**Kick-off: C-type servo spot welding gun**

A rental firm hires out robot welding cells to car-body suppliers. It wants its own C-type servo spot welding gun, with the transformer on board. The cells move from customer to customer, work three shifts and get knocked. We plan 200 guns a year.

What the gun must do:
- Open 130 mm with new caps, close at up to 500 mm/s and press with 5.5 kN.
- Make 20 spots a minute, with the force on for 0.8 s each.
- Carry 13.5 kA for a tenth of the time, from a 100 kVA transformer.
- Reach flanges 220 mm in from the panel's edge. The fixed tip and its support, up to 80 mm from the closing axis, must pass through an 80 x 45 mm opening.
- Let each cap be dressed back 6 mm.
- Hold the moving electrode still with the power off, also in a 3 g robot stop.

What it must fit:
- Caps to ISO 5821, 16 x 23 mm.
- Robot face to ISO 9409-1-125-6-M10. The robot can shift the gun along its closing axis while the tips meet.
- 500 V, 1 kHz from the cell's welding inverter, and a 400 V servo amplifier.
- Water at 4 bar through two 12 mm hoses: 4 L/min for each electrode and 8 L/min for the transformer.

Limits:
- 100 kg, and 1,150 mm long, 460 mm high and 400 mm wide, without the supply cable and its plug.
- Neither electrode may have a metal path to the robot.
- Spatter, dripping water and grinding dust are normal.
- If a crash bends the fixed electrode's support, a fitter must be able to put the gun right on the robot in 30 minutes.

We have CNC lathes and mills, sheet-metal work, welding, a paint line and an assembly hall. Our suppliers do forging, casting, moulding, extrusion, heat treatment, plating, rubber and circuit boards.

The designer's answer:

## What the squeeze does to a deep throat

The tips push apart with 5.5 kN. A joint 283 mm below the electrode axis therefore sees 5.5 kN × 0.283 m = 1,560 N m at every weld. The opening allows only a slim post near the tip. At 3 g an 82 kg gun pulls on the robot with 2.4 kN.

Below, X runs rearward and Z upward from the electrode axis.

## Three layout choices

| Choice | Option | Result |
|---|---|---|
| Motor | Above the screw, with a belt | Axes 80 mm apart put the top at Z 130. With the bottom at -337 the gun is 467 mm high: too high |
| | In line behind the nut | The open nut reaches X 666, so the motor starts 81 mm further back |
| | **In line, with a hollow rotor** | Nut and rod retract into it |
| Meeting the panel | Gun floats on a slide | Adds mass and guides that spatter attacks |
| | **Rigid gun** | The robot makes the shift |
| Fixed side | Arm and post in one | A bent post costs the whole arm |
| | **Separate holder in a forked arm** | One fitted bolt, one pin and one nose screw release it |

## The closing drive

A 20 x 10 ball screw at 90% efficiency needs 5,500 × 0.010 / (2π × 0.9) = 9.7 N m. The motor gives 6.4 N m continuously and 19.1 N m at peak. With the force on for 0.8 s in 3 s, the root mean square is 9.7 × √0.267 = 5.0 N m, which leaves some torque for accelerating. The amplifier must limit the force, since peak torque would give 10.8 kN. At 3,000 rpm the ram does 500 mm/s.

The screw's thrust goes into two 7205 angular contact bearings. Their cap hangs on four M5 screws, at 1.4 kN each. The rotor's open end runs in a 6810 bearing that can slide, so heat doesn't load it.

A 2 N m brake on the screw's tail holds 2 × 2π / 0.010 = 1.26 kN. The ram, about 6 kg, pulls with 180 N at 3 g.

## Keeping the ram straight and stopping it

The 40 mm rod runs in two bushes, each 40 mm long. The nut would turn it, so a 16 mm guide rod stands 36 mm beside it and takes 9.7 / 0.036 = 270 N. A collar on the guide rod forms both end stops: 20 mm beyond the closed position with new caps, and 3 mm beyond full opening. Neither stop turns, so the screw can't jam against it.

## The slim post and its arm

At 85 mm below the axis, just under the part that passes the opening, the post sees 5,500 × 85 / (38 × 34² / 6) = 64 MPa. From there it deepens forward. It is 56 mm deep and 55 mm wide where its tang begins to curve away, 223 mm below the axis. Bending there is 5,500 × 223 / (55 × 56² / 6) = 43 MPa. The tang, 73 mm deep and 40 mm wide, sees 5,500 × 280 / (40 × 73² / 6) = 43 MPa too. The corner between them roughly doubles this, to about 90 MPa. With a post 42 mm and a tang 61 mm deep it would be about 130 MPa, the proof stress of sand-cast phosphor bronze. Cast copper would yield, and cast aluminium, a third less stiff than bronze, would bend half as far again. The arm and the post are therefore cast in phosphor bronze.

The post's tang sits in the arm's fork on a 16 mm fitted bolt and a 16 mm pin, 66 mm apart. Each carries 1,560 / 0.066 = 24 kN, or 60 MPa in double shear. The tang's upper corner has a 20 mm radius, because every weld opens it.

Four M8 screws clamp the arm's root to its bracket. If their friction fails, a 16 mm pin takes 7 kN, and the arm's tail bears up against the bracket.

## 13.5 kA, kept off the robot

The current leaves the transformer through a terminal block, the lower conductor and a flexible shunt to the moving holder. It returns through the arm. A tenth of the time at 13.5 kA heats like 4.3 kA steadily. The 44 x 20 mm shunt then carries 4.9 A/mm².

The rod, the frame and the robot are earthed. Laminate therefore separates the moving holder from the rod head, and the arm from its bracket, screws and pin. A laminate ferrule carries water between the live terminal block and the earthed transformer housing.

## Water to the back of each cap

A manifold feeds three parallel circuits. In each electrode a 4.5 mm tube sends water to the cap, and it returns round the tube through a 1 mm gap. At 4 L/min the tube's 3.9 mm bore sees 5.6 m/s. The fixed circuit also runs through the arm, and the moving circuit cools the lower conductor.

## Frame and robot neck

Two 15 mm side plates, 130 mm apart, tie the centre frame to the robot adapter. In steel, the plates, frame, bracket, adapter and boss would add about 21 kg and bring the gun to about 103 kg. They are 7075. The adapter's neck leaves 75 mm above the robot's bolt heads for a torque wrench.

## Materials and processes for 200 a year

No piece repays a permanent mould. Sand casting pays where milling from solid would waste most of the block. It asks for 1° of draft and 2.5 mm of stock on machined faces.

| Pieces | Material | Process |
|---|---|---|
| Arm, fixed holder | phosphor bronze | sand-cast, milled, drilled |
| Motor can | A356 | sand-cast, faced |
| Moving holder, conductors, terminal block | copper | milled, drilled |
| Shank, electrode adapter, cap nipple | copper | turned |
| Water tubes | copper | cut from tube |
| Side plates, centre frame, arm bracket | 7075-T6 | milled |
| Robot adapter, boss | 7075-T6 | turned, milled |
| Housing, front cap, bearing flange, terminal box, keeper bar, manifold | 6061-T6 | milled |
| Bearing cap, encoder stay, cross tube | 6061-T6 | turned |
| Top cover, box lid, bottom plate | 6061-T6 | laser-cut |
| Shunt guard, rating plate | 5052-H32 | laser-cut, guard bent |
| Rod, guide rod | hardened shaft steel | turned, chromed |
| Rotor shaft, guide bar | 42CrMo4 | turned |
| Rod head, square plate; collar, clamp washer | C45 | milled; turned |
| Clamp block, nose cap; shank nut | brass C360 | milled; turned |
| Spatter tab, sense lug | brass C260 | laser-cut, bent |
| Hose rest; shunt clamp bar | stainless 304 | laser-cut, bent; milled |
| Insulating plates; sleeves, bushes, ferrule | phenolic laminate | milled; turned |
| Gaskets | NBR | die-cut |
| Terminal board | FR4 | etched |

## Bought parts, cables and hoses

We buy the transformer, motor parts, ball screw, bearings, brake, encoder, shunt, caps, seals and fittings. The supply cable plugs in under the terminal box. Separate sockets take motor power and signals. A 12 mm hose loops to the moving holder, and its 8 mm return lies in a rest on the far side.

## Building and mending it

The centre frame goes on the transformer, then the terminal box and arm bracket. The actuator is built on the bench. Its spindle slides in from the rear, with the rod in its bushes before the magnets reach the stator. The tie screws draw the actuator against the bracket before the keel screws clamp it. Side plates, return conductor, arm, the other conductors and the electrodes follow.

To change the fixed holder, a fitter pulls two hoses and removes the nose screw, nut, fitted bolt and pin. The pin has an M8 thread for a puller.

## Check against the brief

- **Opening, speed:** met by calculation: 130 mm, 500 mm/s.
- **Force:** met by calculation: the drive gives 5.5 kN, under which the fixed holder sees about 90 of 130 MPa. Its life is to be tested.
- **20 spots a minute:** 5.0 N m for the squeeze against 6.4 N m; motor heating to be tested.
- **13.5 kA, 100 kVA:** transformer rating met: 9 V × 4.27 kA = 38 kVA steadily, against 71 kVA for 100 kVA at the usual 50% duty; current to be tested.
- **Reach:** met, 243 mm.
- **80 x 45 mm opening:** met, 68 x 37 mm.
- **Dressing:** met; 12 mm of wear and about 3 mm of give use 15 of 20 mm.
- **Holding without power:** met by calculation, 1.26 kN against 180 N.
- **Caps, robot face, supplies:** met: 16 x 23 mm; six M10 on a 125 mm circle, 80 mm spigot; 500 V at 1 kHz for the transformer, 400 V for the motor.
- **Water flow:** to be tested.
- **Mass:** about 82 kg, estimated; to be weighed.
- **Size:** met, 1,042 x 413 x 291 mm.
- **Isolation:** not met as asked. There is laminate at every joint to the frame, to be tested, but the bought transformer's earthing resistor remains as a link. Question to the buyer, to be answered before release: may it stay, since it guards against shock if the 500 V winding breaks through to the electrodes?
- **Spatter, water and dust:** wipers, a scraper and gaskets fitted; to be tested.
- **Holder change in 30 minutes:** to be tested.

Weak spots:
- The slim post makes the tips give about 3 mm at full force, an estimate, so the robot's shift must allow for it.
- The 90 MPa in the tang's corner are also an estimate, and every weld repeats them. Before release, the fixed holder must pass a fatigue test.
- Bronze conducts poorly: about 40 µΩ in arm and post costs 13,500 × 0.00004 = 0.5 V of the transformer's 9 V. The voltage that the whole circuit needs, sheets included, must be worked out before release.
- With the ram at its front stop, only 22 mm of rod remains in the rear bush.

design.py (build123d, millimetres) builds the pieces and their assembly, and ends with product, the parts list, where each made piece names the folder of its shop programs. Its other words: bodies: what moves as one, the first standing still; joins: how the copies of a body hold; joints: a tree, each at 0 in the pose drawn; stops: copies that meet at the end of a range; couples: gears, screws, belts and cables; cables: drawn only; order: each copy with the way it comes from, and how far; show: about six seconds of the product at work; stands: false if it is held, hung or bolted down; mounted: what a wall, door or bench holds; slings: cloth or cord fast to two bodies; yearly: how many are made in a year; spec: the ratings, loads, sizes and flows of such a product; drives: what moves each axis; tools: tool points with their payload; unit: two parts of one bought reducer or screw. Part 1 of 4:

FILE: design.py
"""C-type servo spot welding gun: 130 mm stroke, 5.5 kN at the caps, 100 kVA medium-frequency transformer.

The gun's own frame: the electrode axis is X, rising rearward; Z is up and -Y is the near side.
Milled and cast pieces are drawn in that frame, turned pieces about their own Z from their front end.
"""
import math
from dataclasses import dataclass
from functools import cache

from build123d import *


# ---------------------------------------------------------------- standards and drawing aids
FRONT, REAR, NEAR, FAR, UP, DOWN = (-1, 0, 0), (1, 0, 0), (0, -1, 0), (0, 1, 0), (0, 0, 1), (0, 0, -1)
THREADS = {  # major diameter, pitch, tap drill
    "M3": (3, 0.5, 2.5), "M4": (4, 0.7, 3.3), "M5": (5, 0.8, 4.2), "M6": (6, 1, 5), "M8": (8, 1.25, 6.8), "M10": (10, 1.5, 8.5), "M12": (12, 1.75, 10.2),
    "M8x1": (8, 1, 7), "M12x1": (12, 1, 11), "M12x1.5": (12, 1.5, 10.5), "M16x1.5": (16, 1.5, 14.5), "M20x1.5": (20, 1.5, 18.5), "M22x1.5": (22, 1.5, 20.5),
    "G1/8": (9.728, 0.907, 8.8), "G1/4": (13.157, 1.337, 11.8)}  # ISO 228 pipe threads
SCREWS = {  # ISO 4762 head, key, clearance hole, counterbore
    3: (5.5, 2.5, 3.4, 6.5), 4: (7, 3, 4.5, 8), 5: (8.5, 4, 5.5, 9.5), 6: (10, 5, 6.6, 11), 8: (13, 6, 9, 14.5), 10: (16, 8, 11, 17.5), 12: (18, 10, 13.5, 20), 16: (24, 14, 17, 26)}
SUNK_HEAD = 2.24  # ISO 10642 head, in diameters
DRILL_POINT, JIG_DRILL_POINT = 140, 118
LEAD_IN = 0.5
EDGE_BREAK = 0.3  # on the cut edges that a hand meets; it is cut, but not drawn
LOW = (Align.CENTER, Align.CENTER, Align.MIN)


@dataclass(frozen=True)
class Holes:
    """Like holes: their mouths, the way into the piece, and their steps."""
    name: str
    at: tuple
    way: tuple
    d: float
    depth: float
    through: bool = False
    thread: str = ""
    tapped: float = 0
    counterbore: tuple = ()
    countersink: float = 0
    fit: bool = False
    flat: bool = False
    point: float = DRILL_POINT


def drilled(name, at, way, d, depth, **more):
    return Holes(name, tuple(at), tuple(way), d, depth, **more)


def reamed(name, at, way, d, depth, **more):
    return drilled(name, at, way, d, depth, fit=True, countersink=d + 2 * LEAD_IN, **more)


def tapped(name, at, way, thread, length, depth=0, through=False, **more):
    _, pitch, core = THREADS[thread]
    return drilled(name, at, way, core, depth or (length if through else length + 3 * pitch), through=through, thread=thread, tapped=length, **more)


def clearance(name, at, way, size, depth, sunk=0, countersunk=False):
    _, _, hole, counterbore = SCREWS[size]
    return drilled(name, at, way, hole, depth, through=True, counterbore=(counterbore, sunk) if sunk else (), countersink=SUNK_HEAD * size + 0.2 if countersunk else 0)


def stepped(name, mouth, far_end, steps, plugged, countersink=0):
    """A long water way in ever smaller steps (diameter, length), drilled in a jig; the first takes a G1/8 plug, the last runs to the far end."""
    way, left = (Vector(far_end) - Vector(mouth)).normalized(), (Vector(far_end) - Vector(mouth)).length
    sets, at = [tapped(name, [mouth], way, "G1/8", plugged, depth=steps[0][1], point=JIG_DRILL_POINT, countersink=countersink)], Vector(mouth)
    for d, length in steps[1:]:
        at, left = at + way * sets[-1].depth, left - sets[-1].depth
        sets.append(drilled(f"{name}, {d}", [tuple(at)], way, d, min(length, left), point=JIG_DRILL_POINT))
    return sets


def on_x(x, points):
    return [(x, y, z) for y, z in points]


def on_y(y, points):
    return [(x, y, z) for x, z in points]


def on_z(z, points):
    return [(x, y, z) for x, y in points]


def mirrored(points):
    """Each (across, other) on both sides of the middle."""
    return [(side * across, other) for across, other in points for side in (-1, 1)]


def circle_of(radius, count, first=0, centre=(0, 0)):
    turns = [math.radians(first + k * 360 / count) for k in range(count)]
    return [(centre[0] + radius * math.cos(a), centre[1] + radius * math.sin(a)) for a in turns]


def rect(u0, u1, v0, v1, r=0):
    return [(u0, v0, r), (u1, v0, r), (u1, v1, r), (u0, v1, r)]


def grown(corners, by):
    """A rounded rectangle, larger all round."""
    (u0, v0, r), _, (u1, v1, _), _ = corners
    return rect(u0 - by, u1 + by, v0 - by, v1 + by, r + by)


def outline(corners):
    """A face from corners (u, v), (u, v, radius) or (u, v, -chamfer)."""
    spots, runs = [Vector(c[0], c[1]) for c in corners], []
    for k, (corner, spot) in enumerate(zip(corners, spots)):
        size = corner[2] if len(corner) > 2 else 0
        back, on = (spots[k - 1] - spot).normalized(), (spots[(k + 1) % len(spots)] - spot).normalized()
        half = math.radians(back.get_angle(on)) / 2
        leg = size / math.tan(half) if size > 0 else -size
        crown = spot + (back + on).normalized() * (size / math.sin(half) - size) if size > 0 else None
        runs.append((spot + back * leg, crown, spot + on * leg))
    edges = []
    for (start, crown, end), (following, _, _) in zip(runs, runs[1:] + runs[:1]):
        if crown is not None:
            edges.append(Edge.make_three_point_arc(start, crown, end))
        elif (end - start).length > 1e-6:
            edges.append(Edge.make_line(start, end))
        if (following - end).length > 1e-6:
            edges.append(Edge.make_line(end, following))
    face = Face(Wire(edges))
    return face if face.normal_at().Z > 0 else -face


def side(y):
    """Sketch plane (X, Z); extrusions run toward the near side."""
    return Plane.XZ.offset(-y)


def end(x):
    """Sketch plane (Y, Z); extrusions run rearward."""
    return Plane.YZ.offset(x)


def level(z):
    """Sketch plane (X, Y); extrusions run upward."""
    return Plane.XY.offset(z)


def half_section(outside, inside=()):
    """The face that a turned piece is revolved from. Both lists are (diameter, z) or (diameter, z, -chamfer), front to rear."""
    inside = list(inside) or [(0, outside[0][1]), (0, outside[-1][1])]
    return outline([(p[0] / 2, *p[1:]) for p in [*outside, *inside[::-1]]])


def plain(d, length, chamfer=0):
    return [(d, 0, -chamfer), (d, length, -chamfer)]


def bore_holes(*sets):
    """Cuts holes into the piece that is being built."""
    for holes in sets:
        mouth = THREADS[holes.thread][0] if holes.thread else holes.d
        if holes.counterbore:
            wall = [(holes.counterbore[0], 0), holes.counterbore, (mouth, holes.counterbore[1])]
        elif holes.countersink:
            wall = [(holes.countersink, 0), (mouth, (holes.countersink - mouth) / 2)]
        else:
            wall = [(mouth, 0)]
        if holes.thread and holes.tapped < holes.depth:
            wall += [(mouth, holes.tapped), (holes.d, holes.tapped)]
        wall.append((wall[-1][0], holes.depth))
        point = 0 if holes.through or holes.flat else holes.d / 2 / math.tan(math.radians(holes.point / 2))
        tool = Solid.revolve(Plane.XZ * half_section(wall, [(0, 0), (0, holes.depth + point)]), 360, Axis.Z)
        add([Plane(at, z_dir=holes.way).location * tool for at in holes.at], mode=Mode.SUBTRACT)


def turned(outside, inside=(), *holes):
    with BuildPart() as piece:
        with BuildSketch(Plane.XZ):
            add(half_section(outside, inside))
        revolve(axis=Axis.Z)
        bore_holes(*holes)
    return piece.part


def grooves(rows):
    """Cuts grooves (diameter, from, to) into the turned piece that is being built."""
    for d, z0, z1 in rows:
        add(turned([(2 * d, z0), (2 * d, z1)], [(d, z0), (d, z1)]), mode=Mode.SUBTRACT)


def plate(plane, corners, thickness, *holes):
    with BuildPart() as piece:
        with BuildSketch(plane):
            add(outline(corners))
        extrude(amount=thickness)
        bore_holes(*holes)
    return piece.part


# ---------------------------------------------------------------- the gun as a whole
AXIS_HEIGHT = 714
STROKE, WEAR_TRAVEL, OVER_TRAVEL = 130, 20, 3
WELD_X = 20  # where the caps meet
TIP_FORCE = 5500  # the most that hard 16 mm caps bear; the amplifier limits the motor to it, at 9.7 N m
SCREW_LEAD, SCREW_EFFICIENCY = 10, 0.9
MOTOR_RATED, MOTOR_PEAK, MOTOR_RPM = 6.4, 19.1, 3000  # N m
PRESS = 0.02  # interference of pressed and tapered fits
SLIP = 0.05  # play of pilots
THREAD_RELIEF = 3
K5 = 0.01  # what a bearing's seat on the shaft is over size
GASKET_W, GASKET_PLAY, GASKET_T, GASKET_REBATE = 4, 0.2, 2, 1.6  # squeezed by a fifth when the lid meets metal

# ---------------------------------------------------------------- actuator housing
HOUSING_X0, HOUSING_X1 = 391, 686
HOUSING_HALF = 50
HOUSING_TOP, BROW_TOP, BROW_X1, BROW_CHAMFER = 68, 76, 485, 6
CHIN_Z, BELLY_Z, BELLY_CHAMFER = -39, -46, 16
BELLY = [(-HOUSING_HALF, BELLY_Z, -BELLY_CHAMFER), (HOUSING_HALF, BELLY_Z, -BELLY_CHAMFER), (HOUSING_HALF, HOUSING_TOP), (-HOUSING_HALF, HOUSING_TOP)]
KEEL_X0, KEEL_X1, KEEL_Z = 465, 604, -70
REBATE = rect(436, KEEL_X0, CHIN_Z - 10, -26, 3.5)
REBATE_DEPTH = 8
KEEL_POCKET, KEEL_POCKET_TOP = rect(502, 574, -20, 20, 11), -32
ROOM_X0, ROOM_STEP_X, ROOM_X1, ROOM_HALF, ROOM_R = 493, 578, 662, 36, 7  # terminal room
ROOM_FLOOR, ROOM_SHELF = 30, 47
ROOM = rect(ROOM_X0, ROOM_X1, -ROOM_HALF, ROOM_HALF, ROOM_R)
COVER_X1, COVER_HALF, COVER_T = 671, 49.5, 5
CHAMBER_D, BUSH_OD, BUSH_L, BUSH_X1 = 42, 44, 40, 485
GUIDE_Y, GUIDE_D, GUIDE_BUSH_OD, GUIDE_BUSH_L = 36, 16, 22, 20
GUIDE_WAY_D, GUIDE_WAY_X1 = 21.5, 580
STATOR_OD, STATOR_ID, STACK_X0, STACK_L, END_WINDING, WINDING_ROOM_D = 85, 66, 601.5, 69, 5.5, 81  # the front bearing passes the bore
MAGNET_BORE, AIR_GAP, MAGNET_OVERHANG = 53, 0.6, 2
FRONT_BEARING, FRONT_BEARING_X, BEARING_FLOAT = (50, 65, 7), 586, 1.5  # 6810; its outer ring slides in an H7 seat, against a wave spring
FRONT_SPRING, H7 = (58.5, 64.5, 0.5), 0.01
THRUST_BEARING = (25, 52, 15)  # 7205
KEEL_SCREWS = [(482.5 + k * 55, -59) for k in range(3)]
TIE_SCREWS = [(-6, -59), (16, -59)]  # arm bracket to keel
FRONT_CAP_SCREWS = mirrored([(32, -22), (32, 22)])
FLANGE_SCREWS = mirrored([(42, -25), (41, 36)])
COVER_SCREWS = [(x, y) for y, x in mirrored([(44, 498), (44, 578), (44, 658)])]
BOARD_X, BOARD_SIZE, BOARD_T, BOARD_PITCH, SPACER_L = 519, (44, 48), 1.6, (35, 39), 5
BOARD_HOLES = [(a * BOARD_PITCH[0] / 2, b * BOARD_PITCH[1] / 2) for a in (-1, 1) for b in (-1, 1)]
BOARD_PLUGS, BOARD_PLUG_HEIGHT = {"J1": (0, 15), "J2": (2, -15), "J3": (-15, -3), "J4": (15, 9), "J5": (15, -9)}, 6  # signal socket, encoder, thermistor, brake supply, brake
BOARD_SCREWS = [(BOARD_X + x, y) for x, y in BOARD_HOLES]
ENTRY_PLUG, BOND_PLUG = (545, 40), (645, 2)
POWER_SOCKET, SIGNAL_SOCKET = (558, 49), (520, 55)  # far side
GREASE_X, GREASE_WELL = 476, (15, 12)  # with the gun closed, the holes in bush, rod and nut lie under the sunk nipple
GREASE_D = 3
VENT = (558, -14)  # opens the guide rod's way and the nut's chamber, whose air the rods displace
EARTH_SCREW = (0, 61)
CABLE_WAY, CABLE_WAY_D = (0, 53), 11
LEAD_WAY_X = 598
MOTOR_PLUG_X, MOTOR_PLUG_Y, MOTOR_PLUG_SIZE, MOTOR_POLE_PITCH = 561, (16, 4), (20, 12, 12), 5  # the socket's half, then the stator's
MOTOR_PLUG_EAR, MOTOR_PLUG_SCREWS = 3, [(MOTOR_PLUG_X + dx, MOTOR_PLUG_Y[0] + 10) for dx in (-7, 7)]
ROOM_WALL = HOUSING_HALF - ROOM_HALF
HOUSING_BORES = [  # from the rear: diameter, floor
    (STATOR_OD + SLIP, STACK_X0), (WINDING_ROOM_D, STACK_X0 - END_WINDING - 2), (FRONT_BEARING[1] + H7, FRONT_BEARING_X - BEARING_FLOAT), (58, FRONT_BEARING_X - 3)]
HOUSING_HOLES = [
    drilled("nut chamber", [(HOUSING_X0, 0, 0)], REAR, CHAMBER_D, HOUSING_BORES[-1][1] - HOUSING_X0, through=True, flat=True),
    reamed("rod bushes", [(HOUSING_X0, 0, 0)], REAR, BUSH_OD, BUSH_X1 - HOUSING_X0, flat=True),
    drilled("guide rod's way", [(HOUSING_X0, GUIDE_Y, 0)], REAR, GUIDE_WAY_D, GUIDE_WAY_X1 - HOUSING_X0, flat=True),
    reamed("guide bush", [(HOUSING_X0, GUIDE_Y, 0)], REAR, GUIDE_BUSH_OD, GUIDE_BUSH_L, flat=True),
    tapped("front cap", on_x(HOUSING_X0, FRONT_CAP_SCREWS), REAR, "M5", 11),
    tapped("earth screw", on_x(HOUSING_X0, [EARTH_SCREW]), REAR, "M8", 15),
    tapped("bearing flange", on_x(HOUSING_X1, FLANGE_SCREWS), FRONT, "M6", 17),
    drilled("cable way", on_x(HOUSING_X1, [CABLE_WAY]), FRONT, CABLE_WAY_D, HOUSING_X1 - ROOM_X1, through=True),
    tapped("arm bracket", on_x(KEEL_X0, TIE_SCREWS), REAR, "M10", 23),
    tapped("centre frame, near", on_y(-HOUSING_HALF, KEEL_SCREWS), FAR, "M10", 18),
    tapped("centre frame, far", on_y(HOUSING_HALF, KEEL_SCREWS), NEAR, "M10", 18),
    tapped("spare cable entry", on_y(-HOUSING_HALF, [ENTRY_PLUG]), FAR, "M16x1.5", ROOM_WALL, through=True),
    tapped("stator bonding port", on_y(-HOUSING_HALF, [BOND_PLUG]), FAR, "M16x1.5", 10, through=True),
    tapped("power socket", on_y(HOUSING_HALF, [POWER_SOCKET]), NEAR, "M20x1.5", ROOM_WALL, through=True),
    tapped("signal socket", on_y(HOUSING_HALF, [SIGNAL_SOCKET]), NEAR, "M16x1.5", ROOM_WALL, through=True),
    drilled("grease way", [(GREASE_X, 0, BROW_TOP)], DOWN, THREADS["M6"][2], BROW_TOP - BUSH_OD / 2, through=True, thread="M6", tapped=GREASE_WELL[1] + 8, counterbore=GREASE_WELL),
    tapped("vent", on_y(HOUSING_HALF, [VENT]), NEAR, "G1/8", 7, depth=38),
    tapped("top cover", on_z(HOUSING_TOP, COVER_SCREWS), DOWN, "M4", 9),
    tapped("board and motor plug", on_z(ROOM_FLOOR, BOARD_SCREWS + MOTOR_PLUG_SCREWS), DOWN, "M3", 7),
    drilled("stator leads", [(LEAD_WAY_X, 0, ROOM_SHELF)], DOWN, 12, 9)]
COVER = rect(BROW_X1 + 0.5, COVER_X1, -COVER_HALF, COVER_HALF, 4)
COVER_HOLES = clearance("screws", on_z(HOUSING_TOP + COVER_T, COVER_SCREWS), DOWN, 4, COVER_T, countersunk=True)

FRONT_CAP_T = 7
FRONT_CAP = rect(-HOUSING_HALF, HOUSING_HALF, -37, 31, 6)
ROD_D, WIPER_OD, GUIDE_WIPER_OD, WIPER_L, SCRAPER_T = 40, 48, 22, 4, 1
FRONT_CAP_HOLES = [
    drilled("rod", [(HOUSING_X0, 0, 0)], FRONT, ROD_D + 1, FRONT_CAP_T, through=True, counterbore=(WIPER_OD, WIPER_L + SCRAPER_T)),
    drilled("guide rod", [(HOUSING_X0 - FRONT_CAP_T, GUIDE_Y, 0)], REAR, GUIDE_D + 1, FRONT_CAP_T, through=True, counterbore=(GUIDE_WIPER_OD, WIPER_L)),  # the cap backs the guide bush
    clearance("screws", on_x(HOUSING_X0 - FRONT_CAP_T, FRONT_CAP_SCREWS), REAR, 5, FRONT_CAP_T, countersunk=True)]

# ---------------------------------------------------------------- rotor, bearings, brake, encoder and can
FLANGE_X1, HUB_X1, BEARING_CAP_X1 = 698, 718, 737
CAP_SHOULDER_X = HUB_X1 + 0.2  # stands off the hub, so that the screws clamp the outer rings
FLANGE = rect(-HOUSING_HALF, HOUSING_HALF, -48, 62, -5)
SPIGOT_L, HUB_D, PILOT_D, PILOT_L, OUTER_RING_STOP_D = 4, 75, 85, 3, 45
THRUST_X1 = HOUSING_X1 + 2 * THRUST_BEARING[2]
BEARING_CAP_SCREWS = circle_of(31.5, 4, 45)
CAN_SCREWS, SHIELD_SCREW = mirrored([(34, -31), (33, 51)]), (692, 53)
FLANGE_HOLES = [
    drilled("rotor's way", [(HUB_X1, 0, 0)], FRONT, OUTER_RING_STOP_D, HUB_X1 - HOUSING_X1 + SPIGOT_L, through=True),
    reamed("thrust bearings", [(HUB_X1, 0, 0)], FRONT, THRUST_BEARING[1], HUB_X1 - HOUSING_X1, flat=True),
    tapped("bearing cap", on_x(HUB_X1, BEARING_CAP_SCREWS), FRONT, "M5", 14),
    clearance("housing", on_x(FLANGE_X1, FLANGE_SCREWS), FRONT, 6, FLANGE_X1 - HOUSING_X1, sunk=6.5),
    tapped("can", on_x(FLANGE_X1, CAN_SCREWS), FRONT, "M5", FLANGE_X1 - HOUSING_X1, through=True),
    drilled("cable way", on_x(FLANGE_X1, [CABLE_WAY]), FRONT, CABLE_WAY_D, FLANGE_X1 - HOUSING_X1, through=True),
    tapped("shield screw", on_y(-HOUSING_HALF, [SHIELD_SCREW]), FAR, "M4", 7)]

ROTOR_X0, ROTOR_FLOOR_X, ROTOR_BODY_X1, ROTOR_X1 = FRONT_BEARING_X - 1, 673, 680, THRUST_X1 - 0.5
ROTOR_ID, ROTOR_SHOULDER_D, INNER_RING_STOP_D = 43, 56, 33
MAGNET_X0, MAGNET_L = STACK_X0 - MAGNET_OVERHANG, STACK_L + 2 * MAGNET_OVERHANG
JOURNAL_D, TAIL_D, SCREW_D = 15, 10, 20
KEY, KEY_X, HUB_KEYWAY = (5, 25), 692, 2.3  # DIN 6885
FRONT_SEAT_D, THRUST_SEAT_D = FRONT_BEARING[0] + K5, THRUST_BEARING[0] + K5
ROTOR_OUTSIDE = [(d, x - ROTOR_X0, *edge) for d, x, *edge in [
    (FRONT_SEAT_D, ROTOR_X0, -LEAD_IN), (FRONT_SEAT_D, FRONT_BEARING_X + FRONT_BEARING[2]), (MAGNET_BORE - 0.04, FRONT_BEARING_X + FRONT_BEARING[2]),
    (MAGNET_BORE - 0.04, MAGNET_X0 + MAGNET_L), (ROTOR_SHOULDER_D, MAGNET_X0 + MAGNET_L), (ROTOR_SHOULDER_D, ROTOR_BODY_X1, -1),
    (INNER_RING_STOP_D, ROTOR_BODY_X1, 2), (INNER_RING_STOP_D, HOUSING_X1), (THRUST_SEAT_D, HOUSING_X1), (THRUST_SEAT_D, ROTOR_X1, -LEAD_IN)]]
ROTOR_INSIDE = [(d, x - ROTOR_X0, *edge) for d, x, *edge in [
    (ROTOR_ID, ROTOR_X0, -LEAD_IN), (ROTOR_ID, ROTOR_FLOOR_X), (JOURNAL_D + 0.03, ROTOR_FLOOR_X), (JOURNAL_D + 0.03, ROTOR_X1)]]
CLAMP_WASHER_T, LOCK_NUT = 4, (25, 5)  # KM2, M15 x 1
CLAMP_WASHER_OUTSIDE, CLAMP_WASHER_INSIDE = plain(INNER_RING_STOP_D, CLAMP_WASHER_T, LEAD_IN), plain(JOURNAL_D + 0.2, CLAMP_WASHER_T)
SCREW_X0, JOURNAL_X1, SCREW_X1 = 441, 727, 784  # at the front stop the screw still stands 12 out of the nut

LIP_SEAL = (TAIL_D, 22, 7)
LIP_SEAL_X = BEARING_CAP_X1 - 1.5 - LIP_SEAL[2]
BEARING_CAP_L = BEARING_CAP_X1 - THRUST_X1
BEARING_CAP_OUTSIDE = [(THRUST_BEARING[1] - SLIP, 0, -LEAD_IN), (THRUST_BEARING[1] - SLIP, CAP_SHOULDER_X - THRUST_X1), (HUB_D, CAP_SHOULDER_X - THRUST_X1), (HUB_D, BEARING_CAP_L, -LEAD_IN)]
BEARING_CAP_INSIDE = [(OUTER_RING_STOP_D, 0), (OUTER_RING_STOP_D, LIP_SEAL_X - 0.5 - THRUST_X1), (LIP_SEAL[1], LIP_SEAL_X - 0.5 - THRUST_X1, -LEAD_IN),
                      (LIP_SEAL[1], BEARING_CAP_L - 1.5), (16, BEARING_CAP_L - 1.5), (16, BEARING_CAP_L)]
BRAKE_OD, BRAKE_L, BRAKE_PCD, BRAKE_FLANGE, BRAKE_DISC, BRAKE_PLATE, BRAKE_GAP, BRAKE_HUB, BRAKE_KEY = 72, 37, 64, 5, 5.5, 4, 0.15, (18, 14), (3, 10)
BRAKE_SCREWS = circle_of(BRAKE_PCD / 2, 3)  # in the turned pieces' frame, whose +x points down
BEARING_CAP_HOLES = [clearance("bearing flange", on_z(BEARING_CAP_L, BEARING_CAP_SCREWS), DOWN, 5, BEARING_CAP_X1 - CAP_SHOULDER_X, sunk=6),
                     tapped("brake", on_z(BEARING_CAP_L, BRAKE_SCREWS), DOWN, "M4", 12)]
STAY_X, STAY_T, STAY_D, STAY_PILOT_L = BEARING_CAP_X1 + BRAKE_L, 3, 78, 5  # a cup over the brake, centred on the bearing cap
STAY_X0, BRAKE_LEAD_X = BEARING_CAP_X1 - STAY_PILOT_L, BEARING_CAP_X1 + 22
STAY_L = STAY_X + STAY_T - STAY_X0
ENCODER_D, ENCODER_L, ENCODER_HUB_D, ENCODER_EAR_T, ENCODER_SCREWS, ENCODER_SPIGOT = 35, 15, 18, 3, circle_of(23, 2, 90), (25, 2)
ENCODER_HUB_FLOOR = 2  # it seats on the screw's end, which sets the reading gap
STAY_OUTSIDE = plain(STAY_D, STAY_L, 0.3)
STAY_INSIDE = [(HUB_D + 0.03, 0, -0.3), (HUB_D + 0.03, STAY_L - STAY_T), (ENCODER_SPIGOT[0] + 0.02, STAY_L - STAY_T), (ENCODER_SPIGOT[0] + 0.02, STAY_L)]
STAY_HOLES = [clearance("brake screws", on_z(STAY_L, BRAKE_SCREWS), DOWN, 4, STAY_T), tapped("encoder", on_z(STAY_L, ENCODER_SCREWS), DOWN, "M3", STAY_T, through=True),
              drilled("brake lead", [(-STAY_D / 2, 0, BRAKE_LEAD_X - STAY_X0)], REAR, 10, 3, through=True)]

CAN_RIM_X1, CAN_X1, CAN_BOTTOM, CAN_TOP = 712, 804, -45, 66
CAN_HALF, CAN_PANEL_HALF, CAN_RIM_HALF, CAN_DRAFT = 45, 50, 52, 1
CAN_RIM_Z, CAN_RIM_CHAMFER = (-50, 64), 5
CAN_SIDE = [(CAN_RIM_X1 - 4, CAN_BOTTOM, 1), (CAN_X1, CAN_BOTTOM, 8), (CAN_X1, CAN_TOP, 6), (CAN_RIM_X1 - 4, CAN_TOP, 1)]
CAN_PANEL = [(739, -31, 1), (796, -31, 4), (796, 63, 4), (739, 63, 1)]
CAN_ROOM, CAN_ROOM_X1, CAN_FLOOR_R = rect(-40.5, 40.5, -40, 59, 5), 794, 3
CAN_SCREW_SEAT_X, CAST_STOCK = CAN_X1 - 5, 2.5
CAN_HOLES = [clearance("through screws", on_x(CAN_X1, CAN_SCREWS), FRONT, 5, CAN_X1 - CAN_ROOM_X1, sunk=CAN_X1 - CAN_SCREW_SEAT_X)]

# ---------------------------------------------------------------- ram
ROD_X0, ROD_X1, ROD_PLAY = 236, 487, 0.08  # the play leaves room for the chrome
ROD_L = ROD_X1 - ROD_X0
ROD_BORE_D, ROD_BORE_L, NUT_THREAD, NUT_NOSE_L, NUT_D, NUT_L = 22, 187, (35, 1.5), 14, 38, 46
ROD_OUTSIDE = plain(ROD_D - ROD_PLAY, ROD_L, 0.8)
ROD_INSIDE = [(0, ROD_L - ROD_BORE_L - 4), (ROD_BORE_D, ROD_L - ROD_BORE_L), (ROD_BORE_D, ROD_L - NUT_NOSE_L - 5), (NUT_THREAD[0], ROD_L - NUT_NOSE_L - 5), (NUT_THREAD[0], ROD_L)]
ROD_INSIDE_CLOSED = [(0, 0), *ROD_INSIDE]
HEAD_PIN, HEAD_PIN_D = (0, -14), 5
ROD_HOLES = [tapped("rod head", [(0, 0, 0)], UP, "M10", 24), reamed("dowel", [(-HEAD_PIN[1], 0, 0)], UP, HEAD_PIN_D - PRESS, 9),
             drilled("grease", [(-ROD_D / 2, 0, GREASE_X - ROD_X0)], REAR, GREASE_D, 4, through=True)]
GUIDE_L = HOUSING_X0 + GUIDE_BUSH_L + WEAR_TRAVEL - ROD_X0  # its collar meets the bush ahead and the damper behind, neither of which turns
GUIDE_OUTSIDE, GUIDE_HOLES = plain(GUIDE_D - ROD_PLAY, GUIDE_L, 0.8), [tapped("rod head", [(0, 0, 0)], UP, "M8", 18), tapped("stop collar", [(0, 0, GUIDE_L)], DOWN, "M8", 16)]
COLLAR_X, COLLAR_D, COLLAR_L = ROD_X0 + GUIDE_L, 20.5, 6
COLLAR_OUTSIDE, COLLAR_HOLES = plain(COLLAR_D, COLLAR_L, 0.3), clearance("screw", [(0, 0, COLLAR_L)], DOWN, 8, COLLAR_L, countersunk=True)
DAMPER_X = COLLAR_X + COLLAR_L + STROKE + OVER_TRAVEL

HEAD_X0, HEAD_X1, HEAD_INSULATOR_T = 226, 238, 3
HOLDER_SCREWS = [(0, 29), (-21, -20), (21, -20)]
HEAD = [(-9.5, 38, 8), (-9.5, 25, 7), (-30, 12, 12), (-30, -29, 5), (30, -29, 5), (30, -16, 7), (49, -16, 10), (49, 16, 10), (24, 16, 7), (9.5, 25, 7), (9.5, 38, 8)]  # Y, Z
HEAD_BUSH_D, HEAD_BUSH_SEAT = 9, 2.5  # the bushes reach into the holder as hollow dowels
HEAD_CUP_D, HEAD_CUP_BORE, HEAD_CUP_FLOOR, HEAD_CUP_L = 17, 14.2, 2.5, 9.5  # each shrouds its live screw head and washer from the earthed rod
HEAD_HOLES = [
    reamed("rod's seat", [(HEAD_X1, 0, 0)], FRONT, ROD_D, HEAD_X1 - ROD_X0, flat=True),
    reamed("guide rod's seat", [(HEAD_X1, GUIDE_Y, 0)], FRONT, GUIDE_D, HEAD_X1 - ROD_X0, flat=True),
    reamed("dowel", on_x(ROD_X0, [HEAD_PIN]), FRONT, HEAD_PIN_D + 0.02, 6),
    reamed("insulating bushes", on_x(HEAD_X1, HOLDER_SCREWS), FRONT, HEAD_BUSH_D, HEAD_X1 - HEAD_X0, through=True),
    clearance("rod screw", [(HEAD_X0, 0, 0)], REAR, 10, ROD_X0 - HEAD_X0, countersunk=True),
    clearance("guide rod screw", [(HEAD_X0, GUIDE_Y, 0)], REAR, 8, ROD_X0 - HEAD_X0, countersunk=True)]
HEAD_BUSH_SHANK = HEAD_X1 - HEAD_X0 + HEAD_INSULATOR_T + HEAD_BUSH_SEAT - 0.3
HEAD_BUSH_L = HEAD_BUSH_SHANK + HEAD_CUP_L
HEAD_BUSH_OUTSIDE = [(HEAD_BUSH_D - SLIP, 0, -0.3), (HEAD_BUSH_D - SLIP, HEAD_BUSH_SHANK), (HEAD_CUP_D, HEAD_BUSH_SHANK), (HEAD_CUP_D, HEAD_BUSH_L)]
HEAD_BUSH_INSIDE = [(6.2, 0), (6.2, HEAD_BUSH_SHANK + HEAD_CUP_FLOOR), (HEAD_CUP_BORE, HEAD_BUSH_SHANK + HEAD_CUP_FLOOR), (HEAD_CUP_BORE, HEAD_BUSH_L)]
HEAD_INSULATOR = [(-12, 39, 8), (-12, 27, 4), (-32, 19, 6), (-32, -32, 8), (30, -32, 8), (30, 19, 6), (12, 27, 4), (12, 39, 8)]
HEAD_INSULATOR_HOLES = drilled("bushes", on_x(HEAD_X0, HOLDER_SCREWS), FRONT, HEAD_BUSH_D + 0.1, HEAD_INSULATOR_T, through=True)

LANE_NEAR, LANE_FAR = -80, -36  # the shunt and its conductor, 7 clear of the earthed square plate
SHUNT_TOP, SHUNT_BOTTOM, SHUNT_T, SHUNT_APEX_X = -43, -158, 20, 383
UPPER_LUG_X, LOWER_LUG_X, LUG_SCREW = (180, 272), (234, 312), (262, -52)  # the leaves have room to roll to the front stop
UPPER_LUG_SCREWS, LOWER_LUG_SCREWS = [(194, -55), (226, -55)], [(253, -50), (302, -50)]  # X, Y

HOLDER_X0, HOLDER_X1, FOOT_X0, FOOT_X1, FOOT_TOP = 191, HEAD_X0 - HEAD_INSULATOR_T, 186, 240, -14
HOLDER_TOP, HOLDER_NEAR, HOLDER_FAR, WING_Y = 18, -42, 28, -36
CREST_TOP, CREST_HALF, LUG_X0, LUG_TOP = 28, 11, 204, 36
TUBE_D, TUBE_WALL, WATER_BORE = 4.5, 0.3, 6.5
ADAPTER_THREAD_L, RETURN_X, RISER_X = 13, 206, 216
ADAPTER_RELIEF_D, ADAPTER_SEAL_D = 19.7, 22.8  # an O-ring 19 x 2 lies between them, squeezed 22%
SEAL_LEAD_ANGLE, SEAL_LEAD_L, SEAL_LEAD_R = 20, 1.5, (0.3, 1)  # ISO 3601-2 lead-in, wider than the ring and rounded at both edges
SEAL_MOUTH_D, SEAL_DEPTH = ADAPTER_SEAL_D + 2 * SEAL_LEAD_L * math.tan(math.radians(SEAL_LEAD_ANGLE)), SEAL_LEAD_L + THREAD_RELIEF  # the ring seals behind the lead-in
SEAL_MOUTH = [(SEAL_MOUTH_D + 1, -1), (SEAL_MOUTH_D + 1, 0), (SEAL_MOUTH_D, 0, SEAL_LEAD_R[0]), (ADAPTER_SEAL_D, SEAL_LEAD_L, SEAL_LEAD_R[1]), (ADAPTER_SEAL_D, SEAL_LEAD_L + 0.5)]
UPPER_ELBOW, FOOT_GALLERY_Z, FOOT_GALLERY_Y = (230, -28), -33, -69
MOVING_HOLDER_HOLES = [
    drilled("water tube", [(HOLDER_X0, 0, 0)], REAR, TUBE_D + SLIP, RISER_X - HOLDER_X0),
    drilled("return chamber", [(HOLDER_X0, 0, 0)], REAR, THREADS["M22x1.5"][2], 18, thread="M22x1.5", tapped=ADAPTER_THREAD_L + 2.5, counterbore=(ADAPTER_SEAL_D, SEAL_DEPTH), flat=True),
    tapped("rod head", on_x(HOLDER_X1, HOLDER_SCREWS), FRONT, "M6", 13.5),
    reamed("insulating bushes", on_x(HOLDER_X1, HOLDER_SCREWS), FRONT, HEAD_BUSH_D, HEAD_BUSH_SEAT, flat=True),
    tapped("supply port", on_y(LANE_NEAR, [UPPER_ELBOW]), FAR, "G1/4", 9, depth=13),
    tapped("foot gallery", [(FOOT_X0, FOOT_GALLERY_Y, FOOT_GALLERY_Z)], REAR, "M8x1", 9, depth=UPPER_ELBOW[0] - FOOT_X0),
    tapped("cross gallery", [(RISER_X - 1, HOLDER_FAR, FOOT_GALLERY_Z)], NEAR, "G1/8", 9, depth=HOLDER_FAR - FOOT_GALLERY_Y),
    tapped("riser", [(RISER_X, 0, SHUNT_TOP)], UP, "M8x1", 7, depth=-SHUNT_TOP + 3),
    drilled("return way", [(RETURN_X, HOLDER_FAR, 0)], NEAR, 5, HOLDER_FAR - 7),
    tapped("return port", [(RETURN_X, HOLDER_FAR, 0)], NEAR, "G1/8", 8),
    tapped("shunt", on_z(SHUNT_TOP, UPPER_LUG_SCREWS), UP, "M8", 16)]

CAP_D, CAP_L, CAP_FACE_D, CAP_TAPER_D, CAP_TAPER_L, TAPER = 16, 23, 8, 12, 10.5, 0.1  # ISO 5821, 1:10 taper
CAP_GRIP = 10
SHANK_X0, SHANK_COLLAR_X, SLEEVE_X, SLEEVE_STEP_X, SLEEVE_X1, SHANK_X1, SHANK_D = WELD_X + CAP_L - CAP_GRIP, 45, 56, 94, 121, 154, 15
ADAPTER_X0, TAB_X, TAB_T, HEX_X0, HEX_X1, HEX_AF, NECK_D, NOSE_THREAD = 133, 141, 3, 150, 180, 32, 28, (24, 1.5)
SHANK_OUTSIDE = [(d, x - SHANK_X0, *edge) for d, x, *edge in [
    (CAP_TAPER_D - CAP_GRIP * TAPER, SHANK_X0, -0.3), (CAP_TAPER_D + 2 * TAPER, SHANK_COLLAR_X), (CAP_D, SHANK_COLLAR_X, -LEAD_IN), (CAP_D, SLEEVE_X), (SHANK_D + PRESS, SLEEVE_X),
    (SHANK_D + PRESS, ADAPTER_X0), (SHANK_D + PRESS - (SHANK_X1 - ADAPTER_X0) * TAPER, SHANK_X1, -0.3)]]
SHANK_INSIDE = plain(WATER_BORE, SHANK_X1 - SHANK_X0)
SLEEVE_OUTSIDE = [(19, 0, -LEAD_IN), (19, SLEEVE_STEP_X - SLEEVE_X, -LEAD_IN), (17, SLEEVE_STEP_X - SLEEVE_X), (17, SLEEVE_X1 - SLEEVE_X)]
SLEEVE_INSIDE = plain(SHANK_D + 0.1, SLEEVE_X1 - SLEEVE_X)
SHANK_NUT_L = TAB_X - ADAPTER_X0
ADAPTER_X1, ADAPTER_TAPER_L, HEX_ROUND_D = HOLDER_X0 + ADAPTER_THREAD_L, 25, 36
ADAPTER_OUTSIDE = [(d, x - ADAPTER_X0, *edge) for d, x, *edge in [
    (NOSE_THREAD[0], ADAPTER_X0, -1), (NOSE_THREAD[0], TAB_X + TAB_T), (HEX_AF - 0.5, TAB_X + TAB_T), (HEX_AF - 0.5, HEX_X0), (HEX_ROUND_D, HEX_X0 + 2), (HEX_ROUND_D, HEX_X1, -2),
    (NECK_D, HEX_X1), (NECK_D, HOLDER_X0), (ADAPTER_SEAL_D - 0.2, HOLDER_X0), (ADAPTER_SEAL_D - 0.2, HOLDER_X0 + SEAL_LEAD_L),  # this collar backs the O-ring
    (THREADS["M22x1.5"][0], HOLDER_X0 + SEAL_DEPTH), (THREADS["M22x1.5"][0], ADAPTER_X1, -1)]]
ADAPTER_GROOVES = [(ADAPTER_RELIEF_D, HOLDER_X0 - ADAPTER_X0 + SEAL_LEAD_L, HOLDER_X0 - ADAPTER_X0 + SEAL_DEPTH)]  # diameter, from, to
ADAPTER_INSIDE = [(SHANK_D, 0), (SHANK_D - ADAPTER_TAPER_L * TAPER, ADAPTER_TAPER_L), (SHANK_D - ADAPTER_TAPER_L * TAPER, ADAPTER_X1 - ADAPTER_X0)]
SHANK_NUT_OUTSIDE, SHANK_NUT_INSIDE, SHANK_NUT_AF = [(34, 0, -3.5), (34, SHANK_NUT_L, -LEAD_IN)], plain(NOSE_THREAD[0], SHANK_NUT_L), 30
TAB_TOP, TAB_X0, TAB_R, TAB_BORE = 26, 117, 17, 24.4  # spatter tab
SENSE_LUG_X, SENSE_LUG_W, SENSE_LUG_T, SENSE_LUG_Y, SENSE_LUG_TOP, SENSE_LUG_EYE, SENSE_SCREW_Y = 169, 12, 2, (-9, 8), 30, (4.3, 24.5), 2
SENSE_EYE_HOLES = drilled("eye", [(SENSE_LUG_X, SENSE_LUG_Y[0], SENSE_LUG_EYE[1])], FAR, SENSE_LUG_EYE[0], SENSE_LUG_T, through=True)
ADAPTER_HOLES = [tapped("sense lug", [(-HEX_AF / 2, SENSE_SCREW_Y, SENSE_LUG_X - ADAPTER_X0)], REAR, "M4", 6.2)]
MOVING_TUBE_X, FIXED_TUBE_X = (WELD_X + CAP_L - CAP_TAPER_L + 0.5, RISER_X - 4), (-20.5, WELD_X - CAP_L + CAP_TAPER_L - 0.5)  # the short one is mitred toward its supply

# ---------------------------------------------------------------- fixed holder
POST_BOTTOM, POST_TOP, POST_FACE_X, POST_BACK_X = -316, 9, -4.5, -39
POST_FRONT_X, POST_HEAD_X, POST_SEAT_TOP, COPPER_DRAFT = -95, -26, -217, 1
POST_HALF, POST_TAPER = 33, 3.5  # at the bottom, and degrees a side
TANG_X1, TANG_TOP, TANG_HALF = 65, -243, 20  # its top stands 6 over the arm's, for the depth that its upper corner needs
TANG_ROOT_R, TANG_FLANK_R = 20, 10.5  # every weld opens the upper corner
CAST_ROOT_X = POST_BACK_X + TANG_FLANK_R + CAST_STOCK
POST = [(POST_FRONT_X, POST_BOTTOM - CAST_STOCK, 2), (CAST_ROOT_X, POST_BOTTOM - CAST_STOCK, 2), (CAST_ROOT_X, TANG_TOP + CAST_STOCK, 4), (POST_BACK_X, POST_SEAT_TOP, 10), (POST_BACK_X, -198, 60),
        (-14, -79, 150), (POST_FACE_X, -10, 20), (POST_FACE_X, POST_TOP, 2), (POST_HEAD_X, POST_TOP, 7), (POST_HEAD_X, -7, 40),
        (-49, -85, 60), (POST_FRONT_X, -205, 40)]  # it deepens below the part that passes the opening
CAST_TANG = [(POST_BACK_X - 5, POST_BOTTOM - CAST_STOCK), (TANG_X1 + CAST_STOCK, POST_BOTTOM - CAST_STOCK, 2), (TANG_X1 + CAST_STOCK, TANG_TOP + CAST_STOCK, 2),
             (POST_BACK_X + TANG_ROOT_R, TANG_TOP + CAST_STOCK, TANG_ROOT_R), (POST_BACK_X - 5, TANG_TOP + TANG_ROOT_R)]
CLAMP_BOLT, HOLDER_PIN, FITTED_D, NOSE_SCREW = (-17, -283), (49, -283), 16, (-17, 0)  # the fitted bolt and the pin take the squeeze's moment, 24 kN each
POST_PORTS = [(-60, -235), (-53, -286)]
NIPPLE_X0, NIPPLE_SEAT_X, CHAMBER_X, TUBE_SEAT_X = -14, -7, -17, -23
NIPPLE_COLLAR, NIPPLE_AF = (CAP_D, 3), 14  # it screws in like any wear part, and is held by its flats while a cap is twisted off
NIPPLE_L, NIPPLE_THREAD_L = WELD_X - CAP_L + CAP_GRIP - NIPPLE_X0, NIPPLE_SEAT_X - NIPPLE_X0
NIPPLE_TAPER_Z = NIPPLE_THREAD_L + NIPPLE_COLLAR[1]
NIPPLE_OUTSIDE = [(THREADS["M12x1"][0], 0, -0.6), (THREADS["M12x1"][0], NIPPLE_THREAD_L), (NIPPLE_COLLAR[0], NIPPLE_THREAD_L), (NIPPLE_COLLAR[0], NIPPLE_TAPER_Z, -0.3),
                  (CAP_TAPER_D + (NIPPLE_L - CAP_GRIP - NIPPLE_TAPER_Z) * TAPER, NIPPLE_TAPER_Z), (CAP_TAPER_D - CAP_GRIP * TAPER, NIPPLE_L, -0.3)]
NIPPLE_INSIDE, NIPPLE_GROOVES = plain(WATER_BORE, NIPPLE_L), [(10.6, NIPPLE_THREAD_L - 1.5, NIPPLE_THREAD_L)]
POST_PROFILE = [  # what the mill takes off the side view: over and behind the tang, and the nipple's seat
    [(POST_BACK_X, POST_SEAT_TOP + 8), (POST_BACK_X, TANG_TOP, TANG_ROOT_R), (TANG_X1, TANG_TOP), (TANG_X1, POST_BOTTOM - 20), (TANG_X1 + 30, POST_BOTTOM - 20), (TANG_X1 + 30, POST_SEAT_TOP + 8)],
    [(NIPPLE_SEAT_X, POST_TOP + 20), (NIPPLE_SEAT_X, -17, 8.5), (NIPPLE_SEAT_X + 30, -17), (NIPPLE_SEAT_X + 30, POST_TOP + 20)]]
TANG_FLANKS = [rect(POST_BACK_X, TANG_X1 + 40, *sorted((sign * (TANG_HALF - SLIP / 2), sign * 3 * POST_HALF)), TANG_FLANK_R) for sign in (-1, 1)]  # X, Y
WAY_STEPS, WAY_MOUTH, WAY_PLUG_SUNK = [(THREADS["G1/8"][2], 120), (7, 98), (5, 65), (4, 55)], (-73, 10, POST_BOTTOM - 1), 2
WAY_COUNTERSINK = 12.5  # the ways slant, and it breaks their mouths all round
SUPPLY_WAY = stepped("supply way", WAY_MOUTH, (FIXED_TUBE_X[0], 1.5, 0), WAY_STEPS, 12, WAY_COUNTERSINK)
RETURN_WAY = stepped("return way", (WAY_MOUTH[0], -WAY_MOUTH[1], WAY_MOUTH[2]), (CHAMBER_X + 1, -5.5, 2), WAY_STEPS, 12, WAY_COUNTERSINK)


def flank(sign):
    """A leaning flank of the fixed holder, its normal outward. Sketch points on it are (X, Z) for the near one, (-X, Z) for the far one."""
    lean = math.radians(POST_TAPER)
    half = POST_HALF + POST_BOTTOM * math.tan(lean)
    return Plane((0, sign * half, 0), x_dir=(-sign, 0, 0), z_dir=(0, sign * math.cos(lean), math.sin(lean)))


def on_flank(sign, points):
    return [tuple(flank(sign).from_local_coords((-sign * x, z))) for x, z in points]


POST_HOLES = [
    drilled("water tube", [(NIPPLE_SEAT_X, 0, 0)], FRONT, TUBE_D + SLIP, NIPPLE_SEAT_X - TUBE_SEAT_X),
    tapped("nipple", [(NIPPLE_SEAT_X, 0, 0)], FRONT, "M12x1", NIPPLE_THREAD_L + 1.5, depth=NIPPLE_SEAT_X - CHAMBER_X, flat=True),
    reamed("clamp bolt and pin", on_y(TANG_HALF - SLIP / 2, [CLAMP_BOLT, HOLDER_PIN]), NEAR, FITTED_D + 0.02, 2 * TANG_HALF, through=True),
    tapped("nose cap", on_z(POST_BOTTOM, [NOSE_SCREW]), UP, "M10", 16.5, depth=20)]
POST_WATER_HOLES = [
    *SUPPLY_WAY, *RETURN_WAY,
    *[tapped(f"{which} {use}", on_flank(sign, [port]), -flank(sign).z_dir, "G1/8", 9, depth=depth, point=JIG_DRILL_POINT)
      for sign, use in ((1, "port"), (-1, "plug")) for which, port, depth in zip(("upper", "lower"), POST_PORTS, (19, POST_HALF))],
    tapped("return link", [(POST_FRONT_X, -WAY_MOUTH[1], POST_PORTS[1][1] - 1)], REAR, "M8x1", 7, depth=POST_PORTS[1][0] - POST_FRONT_X, point=JIG_DRILL_POINT)]

# ---------------------------------------------------------------- arm and its bracket
ARM_TOP, ARM_BOTTOM, TAIL_TOP, ROOT_Z = -249, -325, -104, -160
RIM_HALF, NOSE_HALF, WEB_HALF, ROOT_HALF = 36, 34, 15, 13
WEB_X, WEB_TAPER, WEB_BLEND = 330, 3.5, 5  # from the crank the web thickens toward the fork, by so many degrees a side
NOSE_X0, NOSE_X1 = POST_BACK_X + 0.3, 6
TAIL_SEAT_X, ROOT_X0 = 370, 250  # the seat runs on under the guide bar's head, to stay 3 off it
ARM = [(NOSE_X0 - CAST_STOCK, ARM_TOP, 2), (249, ARM_TOP, 35), (278, -145, 40), (278, -66, 8), (366, -66, 8), (366, TAIL_TOP + CAST_STOCK, 8), (458, TAIL_TOP + CAST_STOCK, 3),
       (458, -118, 6), (427, -155, 14), (352, -155, 10), (305, ARM_BOTTOM, 45), (NOSE_X1 - CAST_STOCK, ARM_BOTTOM, 3), (NOSE_X1 - CAST_STOCK, POST_BOTTOM - CAST_STOCK, 3),
       (NOSE_X0 - CAST_STOCK, POST_BOTTOM - CAST_STOCK, 2)]  # as cast
RECESS_EDGE = [(-5, -352), (38, -257, 22), (255, -257, 43), (314, -45), (490, -45), (490, -352)]  # at the rim's face
RECESS_FLOOR = [(7, -352), (45, -268, 12), (263, -268, 54), (326, -45), (490, -45), (490, -352)]
RIM_END = [(-RIM_HALF, -200), (-WEB_HALF, ROOT_Z - 3, WEB_BLEND), (-WEB_HALF, 0), (-RIM_HALF, 0)]  # Y, Z; the rim runs out toward the root
NOTCH, NOTCH_R, NOTCH_FLOOR_R, NOTCH_DEPTH, DIMPLE, DIMPLE_R = (193, -312), 19, 12, 5, (178, -305), 6.5

FORK_X1, FORK_MOUTH_R, FORK_END_R = TANG_X1 + 12, TANG_FLANK_R + 0.5, 10.5  # open above and below, so that the cheeks can close on the tang
FORK = [(NOSE_X0 - 25, -2 * NOSE_HALF), (NOSE_X0, -2 * NOSE_HALF), (NOSE_X0, -TANG_HALF, FORK_MOUTH_R), (FORK_X1, -TANG_HALF, FORK_END_R),
        (FORK_X1, TANG_HALF, FORK_END_R), (NOSE_X0, TANG_HALF, FORK_MOUTH_R), (NOSE_X0, 2 * NOSE_HALF), (NOSE_X0 - 25, 2 * NOSE_HALF)]  # X, Y
CHEEKS = [rect(NOSE_X0 - 25, NOSE_X1 + 10.5, *sorted((sign * NOSE_HALF, sign * (NOSE_HALF + 30))), 10.5) for sign in (-1, 1)]  # X, Y
ROOT_PIN, ROOT_PIN_D, ROOT_PIN_L, ROOT_PITCH = (323, -102), 16, 80, 31  # it carries 7 kN if the screws' friction lets go
ROOT_SCREWS = [(ROOT_PIN[0] + a * ROOT_PITCH / 2, ROOT_PIN[1] + b * ROOT_PITCH / 2) for a in (-1, 1) for b in (-1, 1)]
ROOT_SLEEVE_D, PIN_SLEEVE_D, INSULATOR_T = 12, 20, 2
TAIL_SCREWS, PICK_OFF = [(401, -138), (421, -124)], (170, 0)
BLOCK_SCREW, GAUGE_SCREW = (-32, -257), (CLAMP_BOLT[0], -(TANG_HALF + NOSE_HALF) / 2)  # X, Z and X, Y; the second keeps spatter out of the thread for a tip gauge
HOLDER_PIN_L, HOLDER_PIN_FLOOR = 60, -29  # blind in the near cheek
ARM_PORTS, PORT_SEAT = [(105, -277), (105, -297), (255, -277), (262, -297)], (16, 2.5)  # supply and return, in front and behind, on the far side
GALLERY_X, GALLERY_PLUG_SUNK = (320.5, 315.5), 4  # the fixed cap's water runs out and back through the arm
ARM_GALLERIES = [stepped(f"{which} gallery", (x1, 0, z), (x0 - 2, 0, z), WAY_STEPS[:2], 14) for which, x1, (x0, z) in zip(("supply", "return"), GALLERY_X, ARM_PORTS)]


def web_half(x):
    return WEB_HALF + max(0, WEB_X - x) * math.tan(math.radians(WEB_TAPER))


def web(depth=0):
    """Sketch plane (X, Z) on the near face of the tapered web, or so deep in it."""
    return side(-WEB_HALF).location * Pos(WEB_X, 0) * Rot(0, WEB_TAPER, 0) * Pos(-WEB_X, 0, -depth)


HOLDER_PIN_Y = round(web_half(HOLDER_PIN[0] - FITTED_D / 2) + 0.1, 1)
ARM_HOLES = [
    reamed("clamp bolt", on_y(NOSE_HALF, [CLAMP_BOLT]), NEAR, FITTED_D + 0.02, 2 * NOSE_HALF, through=True),
    reamed("holder's pin", on_y(HOLDER_PIN_Y, [HOLDER_PIN]), NEAR, FITTED_D - PRESS, HOLDER_PIN_Y - HOLDER_PIN_FLOOR, flat=True),
    drilled("screw sleeves", on_y(ROOT_HALF, ROOT_SCREWS), NEAR, ROOT_SLEEVE_D + 0.2, 2 * ROOT_HALF, through=True),
    reamed("pin sleeve", on_y(ROOT_HALF, [ROOT_PIN]), NEAR, PIN_SLEEVE_D + SLIP, 2 * ROOT_HALF, through=True),
    tapped("return conductor", on_y(ROOT_HALF, TAIL_SCREWS), NEAR, "M10", 15),
    *[tapped(f"port {k + 1}", on_y(round(web_half(x) + 0.5, 1), [(x, z)]), NEAR, "G1/8", 10, depth=round(web_half(x) - 1.5), counterbore=PORT_SEAT) for k, (x, z) in enumerate(ARM_PORTS)],
    tapped("clamp block", on_y(-NOSE_HALF, [BLOCK_SCREW]), FAR, "M4", 8, depth=9.5, point=JIG_DRILL_POINT),
    tapped("tip gauge", on_z(ARM_TOP - TANG_HALF * math.tan(math.radians(COPPER_DRAFT)), [GAUGE_SCREW]), DOWN, "M6", 13),  # an M8 head would rub on the tang
    drilled("voltage pick-off", on_z(ARM_BOTTOM, [PICK_OFF]), UP, THREADS["M8"][2], 18, thread="M8", tapped=14, counterbore=(17, 1))]
ROOT_SLEEVE_L = 2 * ROOT_HALF - 0.2
ROOT_SLEEVE_OUTSIDE, ROOT_SLEEVE_INSIDE = plain(ROOT_SLEEVE_D, ROOT_SLEEVE_L, 0.3), plain(8.5, ROOT_SLEEVE_L)
PIN_SLEEVE_OUTSIDE, PIN_SLEEVE_INSIDE = plain(PIN_SLEEVE_D, ROOT_SLEEVE_L, 0.3), plain(ROOT_PIN_D + SLIP, ROOT_SLEEVE_L)
ROOT_INSULATOR = rect(277, 370, -145, -66, 4)  # it stands 3 beyond the earthed pad all round, and leaves no slot for spatter
ROOT_INSULATOR_HOLES = [clearance("screws", on_y(0, ROOT_SCREWS), FAR, 8, INSULATOR_T), drilled("pin", on_y(0, [ROOT_PIN]), FAR, ROOT_PIN_D + 0.2, INSULATOR_T, through=True)]
PAD_Y = ROOT_HALF + INSULATOR_T
SQUARE_PLATE, SQUARE_PLATE_T, SQUARE_PLATE_SUNK = rect(ROOT_PIN[0] - 26, ROOT_PIN[0] + 26, ROOT_PIN[1] - 26, ROOT_PIN[1] + 26, 1.5), 14, 8.5
SQUARE_PLATE_HOLES = [clearance("screws", on_y(-PAD_Y - SQUARE_PLATE_T, ROOT_SCREWS), FAR, 8, SQUARE_PLATE_T, sunk=SQUARE_PLATE_SUNK),
                      drilled("pin's puller", on_y(-PAD_Y - SQUARE_PLATE_T, [ROOT_PIN]), FAR, 10, SQUARE_PLATE_T, through=True),
                      reamed("pin", on_y(-PAD_Y, [ROOT_PIN]), NEAR, ROOT_PIN_D + 0.03, 10, flat=True)]
CLAMP_BLOCK, CLAMP_BLOCK_T, CLAMP_WASHER = rect(POST_BACK_X + 0.5, 5, -308, -251, 1.5), 8, (17, 40, 6)  # DIN 6340
CLAMP_BLOCK_HOLES = [clearance("clamp bolt", on_y(-NOSE_HALF - CLAMP_BLOCK_T, [CLAMP_BOLT]), FAR, FITTED_D, CLAMP_BLOCK_T),
                     clearance("screw", on_y(-NOSE_HALF - CLAMP_BLOCK_T, [BLOCK_SCREW]), FAR, 4, CLAMP_BLOCK_T, sunk=4.5)]
CLAMP_BOLT_HEAD, CLAMP_BOLT_SHOULDER, CLAMP_BOLT_THREAD_L = (24, 11), 80, 18  # ISO 7379
NOSE_CAP_Z, NOSE_CAP_SUNK = -332, 5
NOSE_CAP = [(-36, POST_BOTTOM), (-34, NOSE_CAP_Z, 4), (4, NOSE_CAP_Z, 4), (5, POST_BOTTOM)]
NOSE_CAP_HOLES = clearance("screw", on_z(NOSE_CAP_Z, [NOSE_SCREW]), UP, 10, POST_BOTTOM - NOSE_CAP_Z, sunk=NOSE_CAP_SUNK)

BRACKET_NEAR, BRACKET_WEB_Y, BRACKET_FAR = -18, 32, 56
BRACKET_TOP, BLOCK_X0, LOBE_Z, WINDOW_X, WINDOW_TOP, WINDOW_R = CHIN_Z - 1, 383, TAIL_TOP + INSULATOR_T, (398, 442), -83, 6.5
BRACKET_WEB = [(272, -21, 6), (376, -21, 2), (376, BRACKET_TOP, 10.5), (KEEL_X0, BRACKET_TOP), (KEEL_X0, LOBE_Z), (388, LOBE_Z, 10.5), (372, -146, 6), (272, -146, 6)]
BRACKET_BLOCK = [(BLOCK_X0 + 4, BRACKET_TOP), (KEEL_X0, BRACKET_TOP), (KEEL_X0, LOBE_Z), (WINDOW_X[1], LOBE_Z), (WINDOW_X[1], WINDOW_TOP, WINDOW_R), (WINDOW_X[0], WINDOW_TOP, WINDOW_R),
                 (WINDOW_X[0], LOBE_Z), (BLOCK_X0, LOBE_Z), (BLOCK_X0, BRACKET_TOP - 4)]
BRACKET_PAD = rect(280, 367, -142, -69, 5)
GUIDE_BAR, GUIDE_BAR_D, GUIDE_BAR_PILOT, BRACKET_PIN = (-4, -92), 13, 6, (42, -88)  # Y, Z; the bar is a fixed tie
SPOT, REST_SCREWS, TIE_SUNK = (422, -70), [(364, -31), (296, -39)], 22
BRACKET_HOLES = [
    clearance("keel screws", on_x(BLOCK_X0, TIE_SCREWS), REAR, 10, KEEL_X0 - BLOCK_X0, sunk=TIE_SUNK),
    reamed("guide bar", on_x(KEEL_X0, [GUIDE_BAR]), FRONT, GUIDE_BAR_D, KEEL_X0 - BLOCK_X0, through=True),
    reamed("dowel", on_x(KEEL_X0, [BRACKET_PIN]), FRONT, 10.02, 14),
    tapped("arm screws", on_y(PAD_Y, ROOT_SCREWS), FAR, "M8", 22),
    reamed("arm pin", on_y(PAD_Y, [ROOT_PIN]), FAR, ROOT_PIN_D - PRESS, BRACKET_FAR - PAD_Y, through=True),
    clearance("hose rest", on_y(BRACKET_WEB_Y, REST_SCREWS), FAR, 8, BRACKET_FAR - BRACKET_WEB_Y, sunk=9.5),
    drilled("spot face", on_y(BRACKET_NEAR, [SPOT]), FAR, 18, 1.5, flat=True)]
GUIDE_BAR_HEAD, GUIDE_BAR_AF, GUIDE_BAR_THREAD_L = (18, 8), 16, 18
GUIDE_BAR_X0, GUIDE_BAR_SHOULDER = BLOCK_X0 - GUIDE_BAR_HEAD[1], KEEL_X0 - BLOCK_X0 + GUIDE_BAR_HEAD[1] + GUIDE_BAR_PILOT - 1
